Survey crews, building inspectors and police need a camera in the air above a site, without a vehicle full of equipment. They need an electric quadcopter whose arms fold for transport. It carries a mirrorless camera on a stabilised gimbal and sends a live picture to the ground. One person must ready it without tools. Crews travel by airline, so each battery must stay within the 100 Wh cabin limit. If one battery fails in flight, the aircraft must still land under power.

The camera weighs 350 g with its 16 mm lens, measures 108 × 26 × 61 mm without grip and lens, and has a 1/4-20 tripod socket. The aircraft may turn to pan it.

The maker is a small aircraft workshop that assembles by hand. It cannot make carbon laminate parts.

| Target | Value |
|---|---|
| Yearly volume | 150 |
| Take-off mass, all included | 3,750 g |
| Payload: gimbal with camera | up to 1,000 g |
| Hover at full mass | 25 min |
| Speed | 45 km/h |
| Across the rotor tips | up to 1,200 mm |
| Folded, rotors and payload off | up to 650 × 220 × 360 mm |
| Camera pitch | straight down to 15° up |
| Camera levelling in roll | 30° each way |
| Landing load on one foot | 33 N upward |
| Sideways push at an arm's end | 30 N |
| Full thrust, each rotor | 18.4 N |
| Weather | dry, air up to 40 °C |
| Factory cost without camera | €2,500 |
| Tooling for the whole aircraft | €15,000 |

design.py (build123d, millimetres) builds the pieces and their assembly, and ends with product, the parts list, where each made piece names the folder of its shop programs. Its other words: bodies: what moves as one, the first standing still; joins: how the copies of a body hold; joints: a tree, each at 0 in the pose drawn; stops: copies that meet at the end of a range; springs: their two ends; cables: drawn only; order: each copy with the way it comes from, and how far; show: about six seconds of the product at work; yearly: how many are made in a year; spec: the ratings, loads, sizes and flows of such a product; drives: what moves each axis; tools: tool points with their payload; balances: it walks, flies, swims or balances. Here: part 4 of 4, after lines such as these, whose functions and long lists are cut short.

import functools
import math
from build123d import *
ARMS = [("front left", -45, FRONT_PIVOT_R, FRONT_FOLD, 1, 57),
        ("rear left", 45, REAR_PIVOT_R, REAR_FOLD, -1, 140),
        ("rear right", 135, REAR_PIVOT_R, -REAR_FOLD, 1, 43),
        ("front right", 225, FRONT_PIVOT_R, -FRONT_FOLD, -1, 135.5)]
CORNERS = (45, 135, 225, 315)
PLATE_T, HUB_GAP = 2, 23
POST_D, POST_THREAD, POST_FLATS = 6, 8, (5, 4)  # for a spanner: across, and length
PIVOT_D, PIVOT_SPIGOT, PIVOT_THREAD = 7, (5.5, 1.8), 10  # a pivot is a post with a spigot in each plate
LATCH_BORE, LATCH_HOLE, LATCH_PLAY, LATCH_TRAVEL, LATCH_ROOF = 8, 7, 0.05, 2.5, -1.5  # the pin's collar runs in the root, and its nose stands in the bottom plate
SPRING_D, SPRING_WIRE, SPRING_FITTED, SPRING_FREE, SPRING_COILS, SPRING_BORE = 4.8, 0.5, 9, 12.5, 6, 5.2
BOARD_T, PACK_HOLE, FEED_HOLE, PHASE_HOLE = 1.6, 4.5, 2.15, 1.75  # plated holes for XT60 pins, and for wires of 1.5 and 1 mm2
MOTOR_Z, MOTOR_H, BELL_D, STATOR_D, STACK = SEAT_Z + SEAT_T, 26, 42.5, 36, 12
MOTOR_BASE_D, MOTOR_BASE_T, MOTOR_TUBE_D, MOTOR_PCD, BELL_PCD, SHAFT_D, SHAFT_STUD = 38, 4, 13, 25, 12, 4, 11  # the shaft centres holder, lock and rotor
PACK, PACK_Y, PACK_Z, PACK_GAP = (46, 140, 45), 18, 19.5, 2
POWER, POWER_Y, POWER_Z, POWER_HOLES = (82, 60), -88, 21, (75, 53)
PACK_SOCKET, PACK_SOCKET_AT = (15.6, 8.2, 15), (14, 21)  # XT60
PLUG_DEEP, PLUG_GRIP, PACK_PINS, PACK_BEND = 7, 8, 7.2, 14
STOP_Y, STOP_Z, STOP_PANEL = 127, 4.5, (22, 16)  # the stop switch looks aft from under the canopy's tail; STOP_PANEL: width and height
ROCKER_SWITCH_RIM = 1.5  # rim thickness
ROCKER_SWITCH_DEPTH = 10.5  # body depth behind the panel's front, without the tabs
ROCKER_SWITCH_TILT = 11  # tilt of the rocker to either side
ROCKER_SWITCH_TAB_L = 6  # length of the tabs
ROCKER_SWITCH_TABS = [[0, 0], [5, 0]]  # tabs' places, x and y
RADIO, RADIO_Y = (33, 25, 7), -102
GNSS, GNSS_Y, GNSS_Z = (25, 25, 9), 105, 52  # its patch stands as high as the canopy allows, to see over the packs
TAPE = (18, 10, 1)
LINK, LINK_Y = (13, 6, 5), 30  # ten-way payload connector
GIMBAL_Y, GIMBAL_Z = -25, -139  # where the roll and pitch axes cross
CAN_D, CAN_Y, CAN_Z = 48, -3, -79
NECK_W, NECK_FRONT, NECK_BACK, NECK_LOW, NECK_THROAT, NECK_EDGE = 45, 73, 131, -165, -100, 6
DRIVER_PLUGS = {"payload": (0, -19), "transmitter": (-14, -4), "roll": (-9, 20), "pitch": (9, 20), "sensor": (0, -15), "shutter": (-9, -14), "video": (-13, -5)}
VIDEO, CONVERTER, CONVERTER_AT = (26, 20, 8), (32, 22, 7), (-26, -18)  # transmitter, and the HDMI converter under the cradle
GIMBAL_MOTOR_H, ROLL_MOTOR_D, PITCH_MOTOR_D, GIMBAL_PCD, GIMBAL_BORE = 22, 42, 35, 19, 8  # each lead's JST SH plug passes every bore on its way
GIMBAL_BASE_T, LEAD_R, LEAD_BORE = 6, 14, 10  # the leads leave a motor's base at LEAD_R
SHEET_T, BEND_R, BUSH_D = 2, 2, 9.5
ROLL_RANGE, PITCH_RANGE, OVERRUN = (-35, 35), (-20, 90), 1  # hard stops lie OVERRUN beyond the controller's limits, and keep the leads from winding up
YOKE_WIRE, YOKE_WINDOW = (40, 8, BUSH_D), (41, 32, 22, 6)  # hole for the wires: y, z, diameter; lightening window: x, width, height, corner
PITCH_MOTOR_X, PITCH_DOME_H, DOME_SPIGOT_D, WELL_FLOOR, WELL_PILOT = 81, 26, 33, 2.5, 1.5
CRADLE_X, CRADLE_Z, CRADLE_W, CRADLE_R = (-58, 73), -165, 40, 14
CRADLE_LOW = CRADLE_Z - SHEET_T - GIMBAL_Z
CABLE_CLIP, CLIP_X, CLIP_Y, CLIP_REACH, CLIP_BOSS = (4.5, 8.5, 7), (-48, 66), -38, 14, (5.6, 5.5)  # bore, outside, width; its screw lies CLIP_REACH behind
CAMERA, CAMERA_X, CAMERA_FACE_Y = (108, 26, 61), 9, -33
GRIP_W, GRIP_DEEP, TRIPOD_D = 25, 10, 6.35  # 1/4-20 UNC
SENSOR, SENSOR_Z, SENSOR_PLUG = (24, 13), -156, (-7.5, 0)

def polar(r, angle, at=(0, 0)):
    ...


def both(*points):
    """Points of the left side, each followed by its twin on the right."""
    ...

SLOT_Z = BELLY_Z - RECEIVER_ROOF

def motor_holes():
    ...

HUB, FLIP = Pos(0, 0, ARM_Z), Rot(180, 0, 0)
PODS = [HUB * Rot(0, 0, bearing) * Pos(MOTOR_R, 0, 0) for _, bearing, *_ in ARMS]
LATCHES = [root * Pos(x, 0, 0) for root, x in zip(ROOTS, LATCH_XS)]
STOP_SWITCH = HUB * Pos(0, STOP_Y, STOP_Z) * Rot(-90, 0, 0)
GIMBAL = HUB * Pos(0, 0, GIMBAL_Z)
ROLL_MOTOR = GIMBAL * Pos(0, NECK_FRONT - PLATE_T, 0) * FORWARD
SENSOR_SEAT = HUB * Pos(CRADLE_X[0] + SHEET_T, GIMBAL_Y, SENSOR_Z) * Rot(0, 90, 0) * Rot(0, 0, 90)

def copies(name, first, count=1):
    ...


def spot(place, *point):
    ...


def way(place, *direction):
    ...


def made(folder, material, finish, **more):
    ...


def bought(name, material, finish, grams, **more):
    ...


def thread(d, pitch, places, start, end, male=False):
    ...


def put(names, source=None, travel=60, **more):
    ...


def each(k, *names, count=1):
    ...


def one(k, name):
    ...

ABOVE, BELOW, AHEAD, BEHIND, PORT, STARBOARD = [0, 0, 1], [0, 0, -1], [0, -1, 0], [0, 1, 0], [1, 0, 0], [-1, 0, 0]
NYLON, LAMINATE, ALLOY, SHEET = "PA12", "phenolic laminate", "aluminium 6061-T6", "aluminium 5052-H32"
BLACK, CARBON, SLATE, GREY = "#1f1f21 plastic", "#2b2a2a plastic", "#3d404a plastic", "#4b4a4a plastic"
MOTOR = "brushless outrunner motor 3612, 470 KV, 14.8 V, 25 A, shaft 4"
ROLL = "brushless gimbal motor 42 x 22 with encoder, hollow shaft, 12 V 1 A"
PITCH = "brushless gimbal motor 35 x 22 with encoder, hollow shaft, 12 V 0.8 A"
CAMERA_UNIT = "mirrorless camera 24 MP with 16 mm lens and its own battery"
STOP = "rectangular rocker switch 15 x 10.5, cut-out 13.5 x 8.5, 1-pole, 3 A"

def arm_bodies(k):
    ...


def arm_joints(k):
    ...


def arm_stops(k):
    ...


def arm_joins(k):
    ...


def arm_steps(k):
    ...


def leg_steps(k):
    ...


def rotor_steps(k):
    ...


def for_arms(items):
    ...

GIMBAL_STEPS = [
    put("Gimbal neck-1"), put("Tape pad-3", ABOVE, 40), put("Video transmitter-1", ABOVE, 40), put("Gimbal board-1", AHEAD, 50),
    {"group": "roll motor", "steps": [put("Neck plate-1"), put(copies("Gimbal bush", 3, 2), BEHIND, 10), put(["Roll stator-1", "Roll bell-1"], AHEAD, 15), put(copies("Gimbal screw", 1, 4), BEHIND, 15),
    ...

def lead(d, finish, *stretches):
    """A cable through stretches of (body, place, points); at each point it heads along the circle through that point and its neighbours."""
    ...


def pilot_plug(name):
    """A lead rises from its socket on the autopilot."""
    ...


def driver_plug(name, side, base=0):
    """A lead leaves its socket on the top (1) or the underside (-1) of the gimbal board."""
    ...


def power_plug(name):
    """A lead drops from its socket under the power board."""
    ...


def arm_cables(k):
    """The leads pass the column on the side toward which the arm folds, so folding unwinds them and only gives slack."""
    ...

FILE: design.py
def hub_cables():
    plug_y, plug_top, pack_face = POWER_Y + PACK_SOCKET_AT[1], POWER_Z + BOARD_T + PACK_SOCKET[2] + PLUG_GRIP, PACK_Y - PACK[1] / 2
    runs = [(3.4, colour, [(side * x, pack_face, plug_top + PACK_BEND), *[(side * x, *polar(PACK_BEND, a, (plug_y + PACK_BEND, plug_top))) for a in (90, 120, 150, 180)]])
            for side in (1, -1) for colour, x in (("red", PACK_SOCKET_AT[0] - PACK_PINS / 2), ("black", PACK_SOCKET_AT[0] + PACK_PINS / 2))]
    payload = [(0, LINK_Y - LINK[1], SLOT_Z - LINK[2] / 2), (0, 21, -29.2), (0, 15.5, -35), (0, 16, -46), (0, 26, -59), (0, 55, -72), (0, 74, -88), *driver_plug("payload", 1)[::-1]]
    link = [(0, 32, -2), (0, 49, -9), (0, 53.5, -19), (0, 48, -27.5), (0, LINK_Y + LINK[1] + 2, SLOT_Z - LINK[2] / 2)]
    tab_y = STOP_Y - ROCKER_SWITCH_DEPTH - ROCKER_SWITCH_TAB_L / 2
    runs += [(2, "grey", [*power_plug("autopilot"), (0, -69, 7), (0, -52, 7), *pilot_plug("power")[::-1]]),
             (2.2, "red", [*power_plug("payload"), (10.5, -85, 7.5), (4.4, -68, 8), (4, -45, 9), (3.4, -5, 9.5), *[(x + 1.6, y, z) for x, y, z in link]]),
             *[(1, "grey", [*[(x + shift, y, z) for x, y, z in power_plug("stop")], (shift - 10.5, -85, 7.5), (shift - 4.4, -68, 8), (shift - 4, -40, 9.5), (shift - 4, 25, 9), (shift - 3, 85, 6), (tab, tab_y - 7, STOP_Z), (tab, tab_y, STOP_Z)])
               for shift, (tab, _) in zip((-0.5, 0.5), ROCKER_SWITCH_TABS)],
             (1.6, "grey", [*pilot_plug("radio"), (-15, -47, 2.5), (-15.5, -56, 0), (-12, -72, -7), (-10, RADIO_Y + RADIO[1] / 2, -9.7)]),
             (1.6, "grey", [*pilot_plug("satellite"), (6, -4, 4), (5, 25, 5), (4, 85, 8.5), (5, 96, 8), (8, 102.5, 10), (8, 103.5, 16), (8, 99, 30), (8, 96, 44), (8, 96, GNSS_Z + TAPE[2])]),
             (1.6, "black", [*pilot_plug("payload"), (-4.5, -3, 4), (-2.5, 12, 4), *[(x - 1.4, y, z) for x, y, z in link]]),
             *[(d, colour, [(x + shift, y, z) for x, y, z in payload]) for d, colour, shift in ((2.2, "red", -1.3), (1.6, "black", 0.8))],
             (1.6, "grey", [*driver_plug("transmitter", 1), (-11, 80, -92), (-7, 45, -72), (-5, 22, -64), (-4, 9, -66), (-4, CAN_Y - 2 + VIDEO[1] / 2 - 1.5, -70)]),
             *[(1.4, colour, [(x + shift, y, z) for x, y, z in [*driver_plug("roll", -1), (-4, 102, -147), (0, 80, GIMBAL_Z - LEAD_R), (0, NECK_FRONT - PLATE_T, GIMBAL_Z - LEAD_R)]])
               for colour, shift in (("black", 0.8), ("grey", -0.8))]]
    return [lead(d, f"{colour} rubber", ("frame", HUB, points)) for d, colour, points in runs]


def gimbal_cables():
    def to_cheek(plug, x, z, side, pin=0):
        """From the controller through the roll motor's shaft and the duct."""
        y, up = YOKE_WIRE[0] + 0.6 * x, YOKE_WIRE[1] + 0.7 * z
        return [("frame", GIMBAL, [*[(u + pin, v, w) for u, v, w in driver_plug(plug, -1, GIMBAL_Z)], (x + DRIVER_PLUGS[plug][0] / 8, 78, z + 1), (x, 68, z)]),
                ("yoke", GIMBAL, [(x, 52, z), (x + 0.2 * side, 46, z), (x + 6 * side, 41, z + 0.3), (20 * side, 40.5 + 0.4 * x, z + 2.5), (40 * side, y, up), (73 * side, y, up), (79 * side, y, up)])]

    def to_cradle(plug, x, z, y, up):
        return to_cheek(plug, x, z, -1) + [("yoke", GIMBAL, [(-86 + x / 2, 30, 9 + z), (-94 + x / 2, 8, 9.5 + z), (-98 + x / 2, -12, 9 + z), (-95 + x / 2, -22.5, 3.5 + z / 2), (-86, GIMBAL_Y + y, up)]),
                                     ("cradle", GIMBAL, [(along, GIMBAL_Y + y, up) for along in (-78, CRADLE_X[0], CRADLE_X[0] + SHEET_T + 1)])]

    left, right, clip_z = CAMERA_X - CAMERA[0] / 2, CAMERA_X + CAMERA[0] / 2, CRADLE_Z - SHEET_T - CABLE_CLIP[1] / 2 - GIMBAL_Z
    (box_x, box_y), box, box_z = CONVERTER_AT, CONVERTER[0] / 2 - 1, CRADLE_LOW - TAPE[2] - CONVERTER[2] / 2
    to_motor = [(87, 30, 6), (100, 12, 2), (108, -1, 0), (109.5, -7.5, 0), (106, GIMBAL_Y + LEAD_R, 0), (PITCH_MOTOR_X + GIMBAL_MOTOR_H, GIMBAL_Y + LEAD_R, 0)]
    return [*[lead(1.2, f"{colour} rubber", *to_cheek("pitch", 1.5, shift, 1, 1.5 * shift), ("yoke", GIMBAL, [(x, y, z + shift) for x, y, z in to_motor])) for colour, shift in (("black", 1), ("grey", -1))],
            lead(1.2, "red rubber", *to_cradle("sensor", -0.4, -1.6, 0, -1.1), ("cradle", GIMBAL, [(-49, -27, -5), (-46.5, -30, -12)]), ("cradle", SENSOR_SEAT, [(*SENSOR_PLUG, TAPE[2] + BOARD_T + up) for up in (4, 0)])),
            lead(1.2, "red rubber", *to_cradle("shutter", -0.4, 1.6, -1, 0.7), ("cradle", GIMBAL, [(-51, -31, 3), (-52, -39, 9), (-52, -34, 17), (-50, -26, 18), (left, -22, 18)])),
            lead(1.4, "red rubber", *to_cradle("video", -1.7, 0, 1, 0.7), ("cradle", GIMBAL, [(-50, -29, 1), (-49, -42, -7), (CLIP_X[0], -51, -22), (CLIP_X[0], -43, clip_z), (CLIP_X[0], -34, clip_z), (-51.8, -28, clip_z), (-53, -20, box_z), (-47, box_y + 2, box_z), (box_x - box, box_y + 2, box_z)])),
            lead(2.4, "red rubber", ("cradle", GIMBAL, [(box_x + box, box_y, box_z), (0, -16.5, box_z), (12, -12.5, clip_z), (28, -11, clip_z), (46, -15, clip_z), (59, -25, clip_z), (CLIP_X[1], -35, clip_z), (CLIP_X[1], -43, clip_z),
                                                        (CLIP_X[1] + 1, -52, -23), (68, -44, -14), (68.5, -30, -16), (right, -22, -16)]))]


# Rails. Packs: 2 x 14.8 V 6.75 Ah, each through its XT60, two 30 A fuses and its own transistors on the power board. These pass current out of the pack only,
#   until the autopilot, which reads both voltages, finds them within 0.3 V and joins the packs; it drops a pack that fails.
#   Motor rail, 14.8 V, 27 A in hover, 50 A at the motors' rating and 88 A for seconds: live only while the autopilot arms it and the stop switch at the tail is on. It carries all six drives.
#   12 V 3 A, from the motor rail, on three contacts a pole in each plug: gimbal controller (1.8 A at most), HDMI converter and video transmitter, through the payload connector.
#   5 V 1 A, as long as a pack is plugged in: autopilot, radio and satellite receiver. Each converter has a 3 A fuse ahead of it.
# Stop switch: a two-core lead from the power board.
# Rotor motors: three phase leads from the speed controller in each pod, which also feeds the lamp. It has a 16 AWG pair, with an XT30 and a 25 A fuse on the power board, and a signal lead from the autopilot.
# Roll and pitch motors: a three-core phase lead and a three-core encoder lead each, on one plug at the gimbal board; the pitch leads pass the roll motor's shaft.
# Sensor board, shutter and HDMI converter: three multi-core leads from the gimbal board through the roll shaft and the stub shaft. A slim HDMI lead joins converter and camera. There are no brakes or fans.
CABLES = for_arms(arm_cables) + hub_cables() + gimbal_cables()

product = {
    "name": "Folding camera quadcopter",
    "yearly": 150,
    "balances": True,
    "pieces": {
        "Canopy": made("canopy", "ASA", "#3a3a3b plastic"),
        "Belly shell": made("belly_shell", NYLON, "#ff6418 plastic"),  # moulded polycarbonate in larger numbers
        "Top plate": made("top_plate", LAMINATE, CARBON),
        "Bottom plate": made("bottom_plate", LAMINATE, CARBON),
        "Hub post": made("hub_post", ALLOY, "black anodised", threads=thread(3, 0.5, [(0, 0)], 0, POST_THREAD) + thread(3, 0.5, [(0, 0)], HUB_GAP, HUB_GAP - POST_THREAD)),
        "Battery deck": made("battery_deck", NYLON, BLACK),
        "Thrust washer": made("thrust_washer", "acetal (POM)", BLACK),
        "Fold pivot": made("fold_pivot", "stainless steel 303", "stainless steel", threads=[t for z, way in ((-PIVOT_SPIGOT[1], 1), (HUB_GAP + PIVOT_SPIGOT[1], -1)) for t in thread(3, 0.5, [(0, 0)], z, z + way * PIVOT_THREAD)]),
        "Front root": made("front_root", ALLOY, "black anodised"),
        "Rear root": made("rear_root", ALLOY, "black anodised"),
        "Latch pin": made("latch_pin", "stainless steel 303", "stainless steel"),
        "Latch spring": made("latch_spring", "stainless steel 304", "stainless steel"),
        "Front arm": made("front_arm", ALLOY, "#353232 paint"),
        "Rear arm": made("rear_arm", ALLOY, "#353232 paint"),
        "Arm plug": made("arm_plug", ALLOY, "aluminium"),
        "Pod shell": made("pod_shell", LAMINATE, CARBON),
        "Motor seat": made("motor_seat", ALLOY, "aluminium"),
        "Vent collar": made("vent_collar", NYLON, BLACK),
        "Pod dome": made("pod_dome", NYLON, CARBON),
        "Leg": made("leg", NYLON, CARBON),
        "Foot": made("foot", NYLON, CARBON),
        "Left hand holder": made("left_hand_holder", NYLON, SLATE),
        "Right hand holder": made("right_hand_holder", NYLON, SLATE),
        "Left hand lock": made("left_hand_lock", NYLON, SLATE),
        "Right hand lock": made("right_hand_lock", NYLON, SLATE),
        "Left hand rotor": made("left_hand_rotor", "PA6-GF30", "#5c5a58 plastic"),
        "Right hand rotor": made("right_hand_rotor", "PA6-GF30", "#5c5a58 plastic"),
        "Rotor cap": made("rotor_cap", NYLON, SLATE),
        "Payload receiver": made("payload_receiver", ALLOY, "black anodised"),
        "Payload shoe": made("payload_shoe", NYLON, GREY),
        "Upper damper plate": made("upper_damper_plate", LAMINATE, CARBON),
        "Lower damper plate": made("lower_damper_plate", LAMINATE, CARBON),
        "Drop pin": made("drop_pin", ALLOY, "black anodised", threads=thread(3, 0.5, [(0, 0)], 0, POST_THREAD)),
        "Gimbal neck": made("gimbal_neck", NYLON, GREY),
        "Neck hatch": made("neck_hatch", NYLON, GREY),
        "Neck plate": made("neck_plate", SHEET, "black anodised"),
        "Roll stop": made("roll_stop", ALLOY, "black anodised", threads=thread(3, 0.5, [(0, 0)], 0, POST_THREAD)),
        "Gimbal yoke": made("gimbal_yoke", SHEET, "black anodised"),
        "Yoke duct": made("yoke_duct", NYLON, CARBON),
        "Motor housing": made("motor_housing", NYLON, GREY),
        "Bearing housing": made("bearing_housing", NYLON, GREY),
        "Motor dome": made("motor_dome", NYLON, GREY),
        "Trim weight": made("trim_weight", "brass C360", "brass"),
        "Pitch drum": made("pitch_drum", ALLOY, "black anodised"),
        "Stub shaft": made("stub_shaft", ALLOY, "black anodised"),
        "Camera cradle": made("camera_cradle", SHEET, "black anodised"),
        "Cable clip": made("cable_clip", NYLON, CARBON),
        "Foam pad": made("foam_pad", "foam", "white foam"),
        "Tape pad": made("tape_pad", "foam", "grey foam"),
        "Power board": made("power_board", "FR4", "green"),
        "Autopilot board": made("autopilot_board", "FR4", "green"),
        "Speed controller": made("speed_controller", "FR4", "green"),
        "Gimbal board": made("gimbal_board", "FR4", "green"),
        "Sensor board": made("sensor_board", "FR4", "green"),
        "Motor base": bought(MOTOR, "aluminium 7075", "black anodised", 12, threads=thread(3, 0.5, [polar(MOTOR_PCD / 2, a) for a in CORNERS], 0, MOTOR_BASE_T)),
        "Motor stator": bought(MOTOR, "copper on silicon steel", "copper", 56),
        "Motor bell": bought(MOTOR, "aluminium and steel", "#262626 paint", 40, threads=thread(3, 0.5, both((BELL_PCD / 2, 0)), MOTOR_H, MOTOR_H - 4)),
        "Motor bearing": bought(MOTOR, "bearing steel", "steel", 1),
        "Motor clip": bought(MOTOR, "spring steel", "blackened steel", 0.1),
        "Roll stator": bought(ROLL, "aluminium, copper and silicon steel", "black anodised", 58, threads=thread(2.5, 0.45, motor_holes(), 0, 4.5)),
        "Roll bell": bought(ROLL, "aluminium and steel", "black anodised", 37, threads=thread(2.5, 0.45, motor_holes(), GIMBAL_MOTOR_H, GIMBAL_MOTOR_H - 4.2)),
        "Pitch stator": bought(PITCH, "aluminium, copper and silicon steel", "black anodised", 39, threads=thread(2.5, 0.45, motor_holes(), 0, 4.5)),
        "Pitch bell": bought(PITCH, "aluminium and steel", "black anodised", 26, threads=thread(2.5, 0.45, motor_holes(), GIMBAL_MOTOR_H, GIMBAL_MOTOR_H - 4.2)),
        "Stub bearing outer": {"bought": "BEARING 6800"},
        "Stub bearing inner": {"bought": "BEARING 6800"},
        "Camera body": bought(CAMERA_UNIT, "polycarbonate", "#19191a plastic", 283, threads=thread(TRIPOD_D, 1.27, [(0, GIMBAL_Y - CAMERA_FACE_Y)], 0, 6)),
        "Camera lens": bought(CAMERA_UNIT, "aluminium", "#cbc6c0 paint", 56),
        "Lens bezel": bought(CAMERA_UNIT, "polycarbonate", "#26282d plastic", 10),
        "Lens glass": bought(CAMERA_UNIT, "glass", "#3b4a5e plastic", 0.7),
        "Battery pack": bought("lithium polymer pack 4S 14.8 V 6750 mAh 25C, with protection board and thermistor", "lithium polymer", "#27303f plastic", 595),
        "Battery strap": bought("hook-and-loop battery strap 16 x 330", "fabric", "black fabric", 4, flexible=True),
        "Pack socket": bought("XT60 board socket, upright, 60 A", "PA6", "yellow plastic", 3.5),
        "Pack plug": bought("XT60 cable plug, 60 A", "PA6", "yellow plastic", 3.5),
        "Feed socket": bought("XT30 board socket, upright, female, 15 A, 30 A for a minute", "PA6", "yellow plastic", 1),
        "Feed plug": bought("XT30 cable plug, male, 15 A, 30 A for a minute", "PA6", "yellow plastic", 1),
        "Stop switch": bought(STOP, "PA66", "black plastic", 1.4),
        "Stop rocker": bought(STOP, "PA66", "red plastic", 0.5),
        "Payload socket": bought("ten-way blind-mate socket, 2 A", "PBT", BLACK, 1),
        "Payload plug": bought("ten-way floating blind-mate plug, 2 A", "PBT", BLACK, 1),
        "Radio": bought("2.4 GHz control and telemetry radio module with antenna, 5 V 1 W", "FR4", "tin", 10),
        "Satellite receiver": bought("satellite receiver module with patch antenna and compass, 5 V 0.2 W", "FR4", "#b9a58c plastic", 14),
        "Video transmitter": bought("5.8 GHz video transmitter module with antenna, 12 V 1 W", "FR4", "tin", 9),
        "Video converter": bought("HDMI to composite video converter module, 12 V 1.5 W", "FR4", "#1c1c1e paint", 12),
        "Lamp": {"bought": "LED 3", "finish": "white plastic"},
        "Damper": bought("gimbal damper ball 14 x 18 for 7 mm holes", "silicone", "black rubber", 1.5),
        "Thermal pad": bought("self-adhesive insulating thermal gap pad 20 x 12 x 8, 3.5 W/mK, Shore 00 35", "silicone", "grey rubber", 5),
        "Leg rod": bought("pultruded carbon fibre rod 4 x 200", "carbon fibre", BLACK, 3.9),
        "Root pin": bought("grooved pin ISO 8740 2 x 20", "stainless steel", "stainless steel", 0.5),
        "Pitch stop": bought("grooved pin ISO 8740 3 x 10", "stainless steel", "stainless steel", 0.5),
        "Pod key": {"bought": "ISO2338 4x30"},
        "Yoke dowel": {"bought": "ISO2338 3x8"},
        "Wave washer": bought("wave spring washer for bearing 6000, 25.6 x 21.4 x 0.3, 40 N", "spring steel", "bright steel", 0.365, flexible=True),
        "Pivot screw": bought("flanged button head screw ISO 7380-2 M3x8", "stainless steel", "stainless steel", 0.7, threads=thread(3, 0.5, [(0, 0)], 0, -8, male=True)),
        "Hub screw": {"bought": "ISO7380 M3x8", "finish": "stainless steel"},
        "Stop screw": {"bought": "ISO7380 M3x8", "finish": "stainless steel"},
        "Motor screw": {"bought": "ISO7380 M3x8", "finish": "stainless steel"},
        "Pod end screw": {"bought": "ISO7380 M4x8", "finish": "stainless steel"},
        "Seat screw": {"bought": "ISO7045 M2x6", "finish": "stainless steel"},
        "Holder screw": {"bought": "ISO10642 M3x6", "finish": "stainless steel"},
        "Cap screw": {"bought": "ISO10642 M3x12", "finish": "blackened steel"},
        "Cap nut": {"bought": "ISO4032 M3"},
        "Receiver screw": {"bought": "ISO10642 M3x20", "finish": "stainless steel"},
        "Gimbal screw": {"bought": "ISO7380 M2.5x6", "finish": "stainless steel"},
        "Drum screw": {"bought": "ISO4762 M2.5x14", "finish": "stainless steel"},
        "Seat bush": bought("flanged nylon bush 6.4 x 7.9 x 5", "PA6", BLACK, 0.15),
        "Shaft bush": bought("flanged nylon bush 6.4 x 7.9 x 2", "PA6", BLACK, 0.07),
        "Root sleeve": bought("nylon sleeve 5 x 5.9 x 4", "PA6", BLACK, 0.04),
        "Arm bush": bought("flanged nylon bush 9 x 10.9 x 3.5", "PA6", BLACK, 0.15),
        "Gimbal bush": bought("flanged nylon bush 8 x 9.4 x 2", "PA6", BLACK, 0.08),
        "Hatch screw": {"bought": "TAPPING 2.2x6.5", "finish": "blackened steel"},
        "Clip screw": {"bought": "TAPPING 2.2x6.5", "finish": "blackened steel"},
        "Dome screw": {"bought": "TAPPING 2.2x6.5", "finish": "blackened steel"},
        "Board screw": {"bought": "TAPPING 2.2x6.5"},
        "Shoe screw": {"bought": "TAPPING 2.2x6.5"},
        "Housing screw": {"bought": "TAPPING 2.2x6.5", "finish": "blackened steel"},
        "Neck screw": {"bought": "TAPPING 2.9x9.5"},
        "Camera screw": bought("camera screw 1/4-20 UNC x 6.5, low head 20 across", "stainless steel", "stainless steel", 8, threads=thread(TRIPOD_D, 1.27, [(0, 0)], 0, -6.5, male=True)),
    },
    "bodies": {
        "frame": ["Bottom plate-1"],
        **{name: members for k in range(len(ARMS)) for name, members in arm_bodies(k).items()},
        "yoke": ["Roll bell-1", "Gimbal yoke-1", "Yoke duct-1", "Motor housing-1", "Bearing housing-1", "Motor dome-1", "Pitch stator-1", "Stub bearing outer-1", "Trim weight-1",
                 *copies("Gimbal screw", 5, 8), *copies("Housing screw", 5, 8), *copies("Yoke dowel", 1, 4), *copies("Gimbal bush", 1, 2), "Gimbal bush-5"],
        "cradle": ["Pitch bell-1", "Pitch drum-1", "Pitch stop-1", "Stub shaft-1", "Shaft bush-1", "Stub bearing inner-1", "Camera cradle-1", "Tape pad-4", "Sensor board-1", "Camera body-1", "Camera lens-1", "Lens bezel-1", "Lens glass-1",
                   "Camera screw-1", "Tape pad-5", "Video converter-1", *copies("Cable clip", 1, 2), *copies("Clip screw", 1, 2), *copies("Drum screw", 1, 4), *copies("Gimbal screw", 13, 3)],
        "stop rocker": ["Stop rocker-1"],
    },
    "joins": [
        *for_arms(arm_joins),
        ["Canopy-1", "Belly shell-1", "snap"], ["Canopy-1", "Battery deck-1", "snap"], ["Payload shoe-1", "Payload receiver-1", "snap"], ["Stop switch-1", "Battery deck-1", "snap"],
        *[[strap, held, "tie"] for strap in copies("Battery strap", 1, 2) for held in ("Battery deck-1", "Battery pack-1", "Battery pack-2")],  # closed by hook and loop
        *[join for n in (1, 2) for join in ([f"Pack socket-{n}", "Power board-1", "solder"], [f"Pack plug-{n}", f"Pack socket-{n}", "press"])],  # the plug holds by its sprung contacts
        *[[pad, held, "glue"] for pad in copies("Foam pad", 1, 2) for held in ("Bottom plate-1", "Autopilot board-1")], *[[pad, "Battery deck-1", "glue"] for pad in copies("Foam pad", 3, 4)],
        *[[f"Tape pad-{n}", held, "glue"] for n, pair in enumerate([("Bottom plate-1", "Radio-1"), ("Battery deck-1", "Satellite receiver-1"), ("Gimbal neck-1", "Video transmitter-1"), ("Camera cradle-1", "Sensor board-1"),
                                                                      ("Camera cradle-1", "Video converter-1")], 1) for held in pair],
        *[[damper, plate, "snap"] for damper in copies("Damper", 1, 4) for plate in ("Upper damper plate-1", "Lower damper plate-1")],
        ["Payload socket-1", "Payload receiver-1", "glue"], ["Trim weight-1", "Bearing housing-1", "glue"], ["Motor dome-1", "Motor housing-1", "snap"],
        *[[f"Gimbal bush-{n}", sheet, "glue"] for n, sheet in enumerate(["Gimbal yoke-1"] * 2 + ["Neck plate-1"] * 2 + ["Gimbal yoke-1"], 1)],
        *[[dowel, housing, "press"] for first, housing in ((1, "Motor housing-1"), (3, "Bearing housing-1")) for dowel in copies("Yoke dowel", first, 2)],
        ["Lens glass-1", "Lens bezel-1", "glue"], ["Lens bezel-1", "Camera lens-1", "glue"],
        ["Stub bearing inner-1", "Stub shaft-1", "press"], ["Shaft bush-1", "Stub shaft-1", "glue"], ["Pitch stop-1", "Pitch drum-1", "press"],
    ],
    "joints": [
        *for_arms(arm_joints),
        {"name": "gimbal roll", "type": "hinge", "on": "frame", "moves": "yoke", "at": spot(ROLL_MOTOR, 0, 0, GIMBAL_MOTOR_H / 2), "axis": BEHIND, "range": ROLL_RANGE},
        {"name": "gimbal pitch", "type": "hinge", "on": "yoke", "moves": "cradle", "at": spot(GIMBAL, 0, GIMBAL_Y, 0), "axis": PORT, "range": PITCH_RANGE},
        {"name": "stop switch", "type": "hinge", "on": "frame", "moves": "stop rocker", "at": spot(STOP_SWITCH, 0, 0, ROCKER_SWITCH_RIM / 2), "axis": way(STOP_SWITCH, 0, 1, 0), "range": [0, 2 * ROCKER_SWITCH_TILT]},
    ],
    "stops": for_arms(arm_stops),
    "springs": [{"copy": one(k, "Latch spring"), "from": [f"arm {name}", spot(LATCHES[k], 0, 0, LATCH_ROOF)], "to": [f"latch {name}", spot(LATCHES[k], 0, 0, LATCH_ROOF - SPRING_FITTED)]}
                for k, (name, *_) in enumerate(ARMS)],
    # 470 rpm/V gives 0.0203 N m/A: 0.25 N m at 12.5 A and 0.45 N m at 22 A. A rotor lifts 9.8 N at 3450 rpm for 0.22 N m, and 19.6 N at 4880 rpm for 0.43 N m
    "drives": [
        *[{"joint": f"rotor {name}", "by": each(k, "Motor base", "Motor bell"), "rated": 0.25, "peak": 0.45, "speed": 29300} for k, (name, *_) in enumerate(ARMS)],
        # peak is the stall torque on 12 V, at 1 A and 0.8 A; rated is what the closed motors bear all flight, at half that current
        {"joint": "gimbal roll", "by": ["Roll stator-1", "Roll bell-1"], "rated": 0.08, "peak": 0.16, "speed": 120},
        {"joint": "gimbal pitch", "by": ["Pitch stator-1", "Pitch bell-1"], "rated": 0.04, "peak": 0.08, "speed": 120},
    ],
    "tools": [{"on": "Payload receiver-1", "at": spot(HUB, 0, 0, SLOT_Z), "payload_kg": 1}],
    "cables": CABLES,
    "order": [
        put("Bottom plate-1"), put(copies("Fold pivot", 1, 4), ABOVE, 15), put(copies("Pivot screw", 1, 4), BELOW, 15), put(copies("Hub post", 1, 4), ABOVE, 15), put(copies("Hub screw", 1, 4), BELOW, 15),
        put("Belly shell-1", BELOW, 80), put(copies("Hub post", 5, 4), ABOVE, 15), put(copies("Hub screw", 17, 4), BELOW, 20),
        {"group": "receiver", "steps": [put("Payload receiver-1"), put("Payload socket-1", BELOW, 15)]},
        put("@receiver", BELOW, 20), put(copies("Hub post", 9, 4), ABOVE, 15), put(copies("Receiver screw", 1, 4), BELOW, 30),
        put(copies("Foam pad", 1, 2) + ["Tape pad-1"], ABOVE, 30), put(["Autopilot board-1", "Radio-1"], ABOVE, 30),
        put(copies("Latch pin", 1, 4), ABOVE, 20), put(copies("Latch spring", 1, 4), ABOVE, 15),
        put(copies("Thrust washer", 1, 8)[::2], ABOVE, 30), *for_arms(arm_steps), put(copies("Thrust washer", 1, 8)[1::2], ABOVE, 15),
        put("Top plate-1", ABOVE, 80), put(copies("Hub screw", 5, 6), ABOVE, 15), put(copies("Pivot screw", 5, 4), ABOVE, 15),
        put("Battery deck-1", ABOVE, 60), put(copies("Hub screw", 11, 6), ABOVE, 25), put(["Stop switch-1", "Stop rocker-1"], BEHIND, 25),
        put(copies("Foam pad", 3, 4), ABOVE, 20),
        {"group": "power board", "steps": [put("Power board-1"), put(copies("Pack socket", 1, 2) + copies("Feed socket", 1, 4), ABOVE, 15)]},
        put("@power board", ABOVE, 30), put(copies("Board screw", 9, 4), ABOVE, 25), put(copies("Feed plug", 1, 4), ABOVE, 20), put("Tape pad-2", ABOVE, 15), put("Satellite receiver-1", ABOVE, 15),
        *for_arms(leg_steps),
        put(copies("Battery pack", 1, 2), ABOVE, 50), put(copies("Battery strap", 1, 2), in_place="threaded"), put(copies("Pack plug", 1, 2), ABOVE, 30), put("Canopy-1", ABOVE, 80),
        {"group": "gimbal", "steps": GIMBAL_STEPS}, put("@gimbal", AHEAD, 290),
        *for_arms(rotor_steps),
    ],
    "show": [{"move": {"stop switch": 2 * ROCKER_SWITCH_TILT}, "seconds": 0.3}] +
            [{"move": {**{f"rotor {name}": turns * 360 for name, *_ in ARMS}, "gimbal pitch": pitch, "gimbal roll": roll}, "seconds": 1.2, "steady": True}
             for turns, pitch, roll in ((2, -20, 0), (5, 90, 0), (8, 40, 22), (11, 20, -22), (14, 0, 0))],
    # 2750 g of aircraft and the gimbal with its camera, which uses the 1000 g of payload
    "spec": {"grams": 3750, "volts": 14.8, "watts": 400, "run_hours": 0.42, "mates": [["Camera body-1", "1/4-20"]],
             # a landing at 0.5 m/s, a push that slides the aircraft over the ground, and full thrust
             "loads": [{"on": "Foot-2", "newtons": 33, "way": ABOVE}, {"on": "Pod shell-2", "newtons": 30, "way": way(PODS[1], 0, 1, 0)},
                       *[{"on": one(k, "Motor seat"), "newtons": 18.4, "way": ABOVE} for k in range(len(ARMS))]]},
}
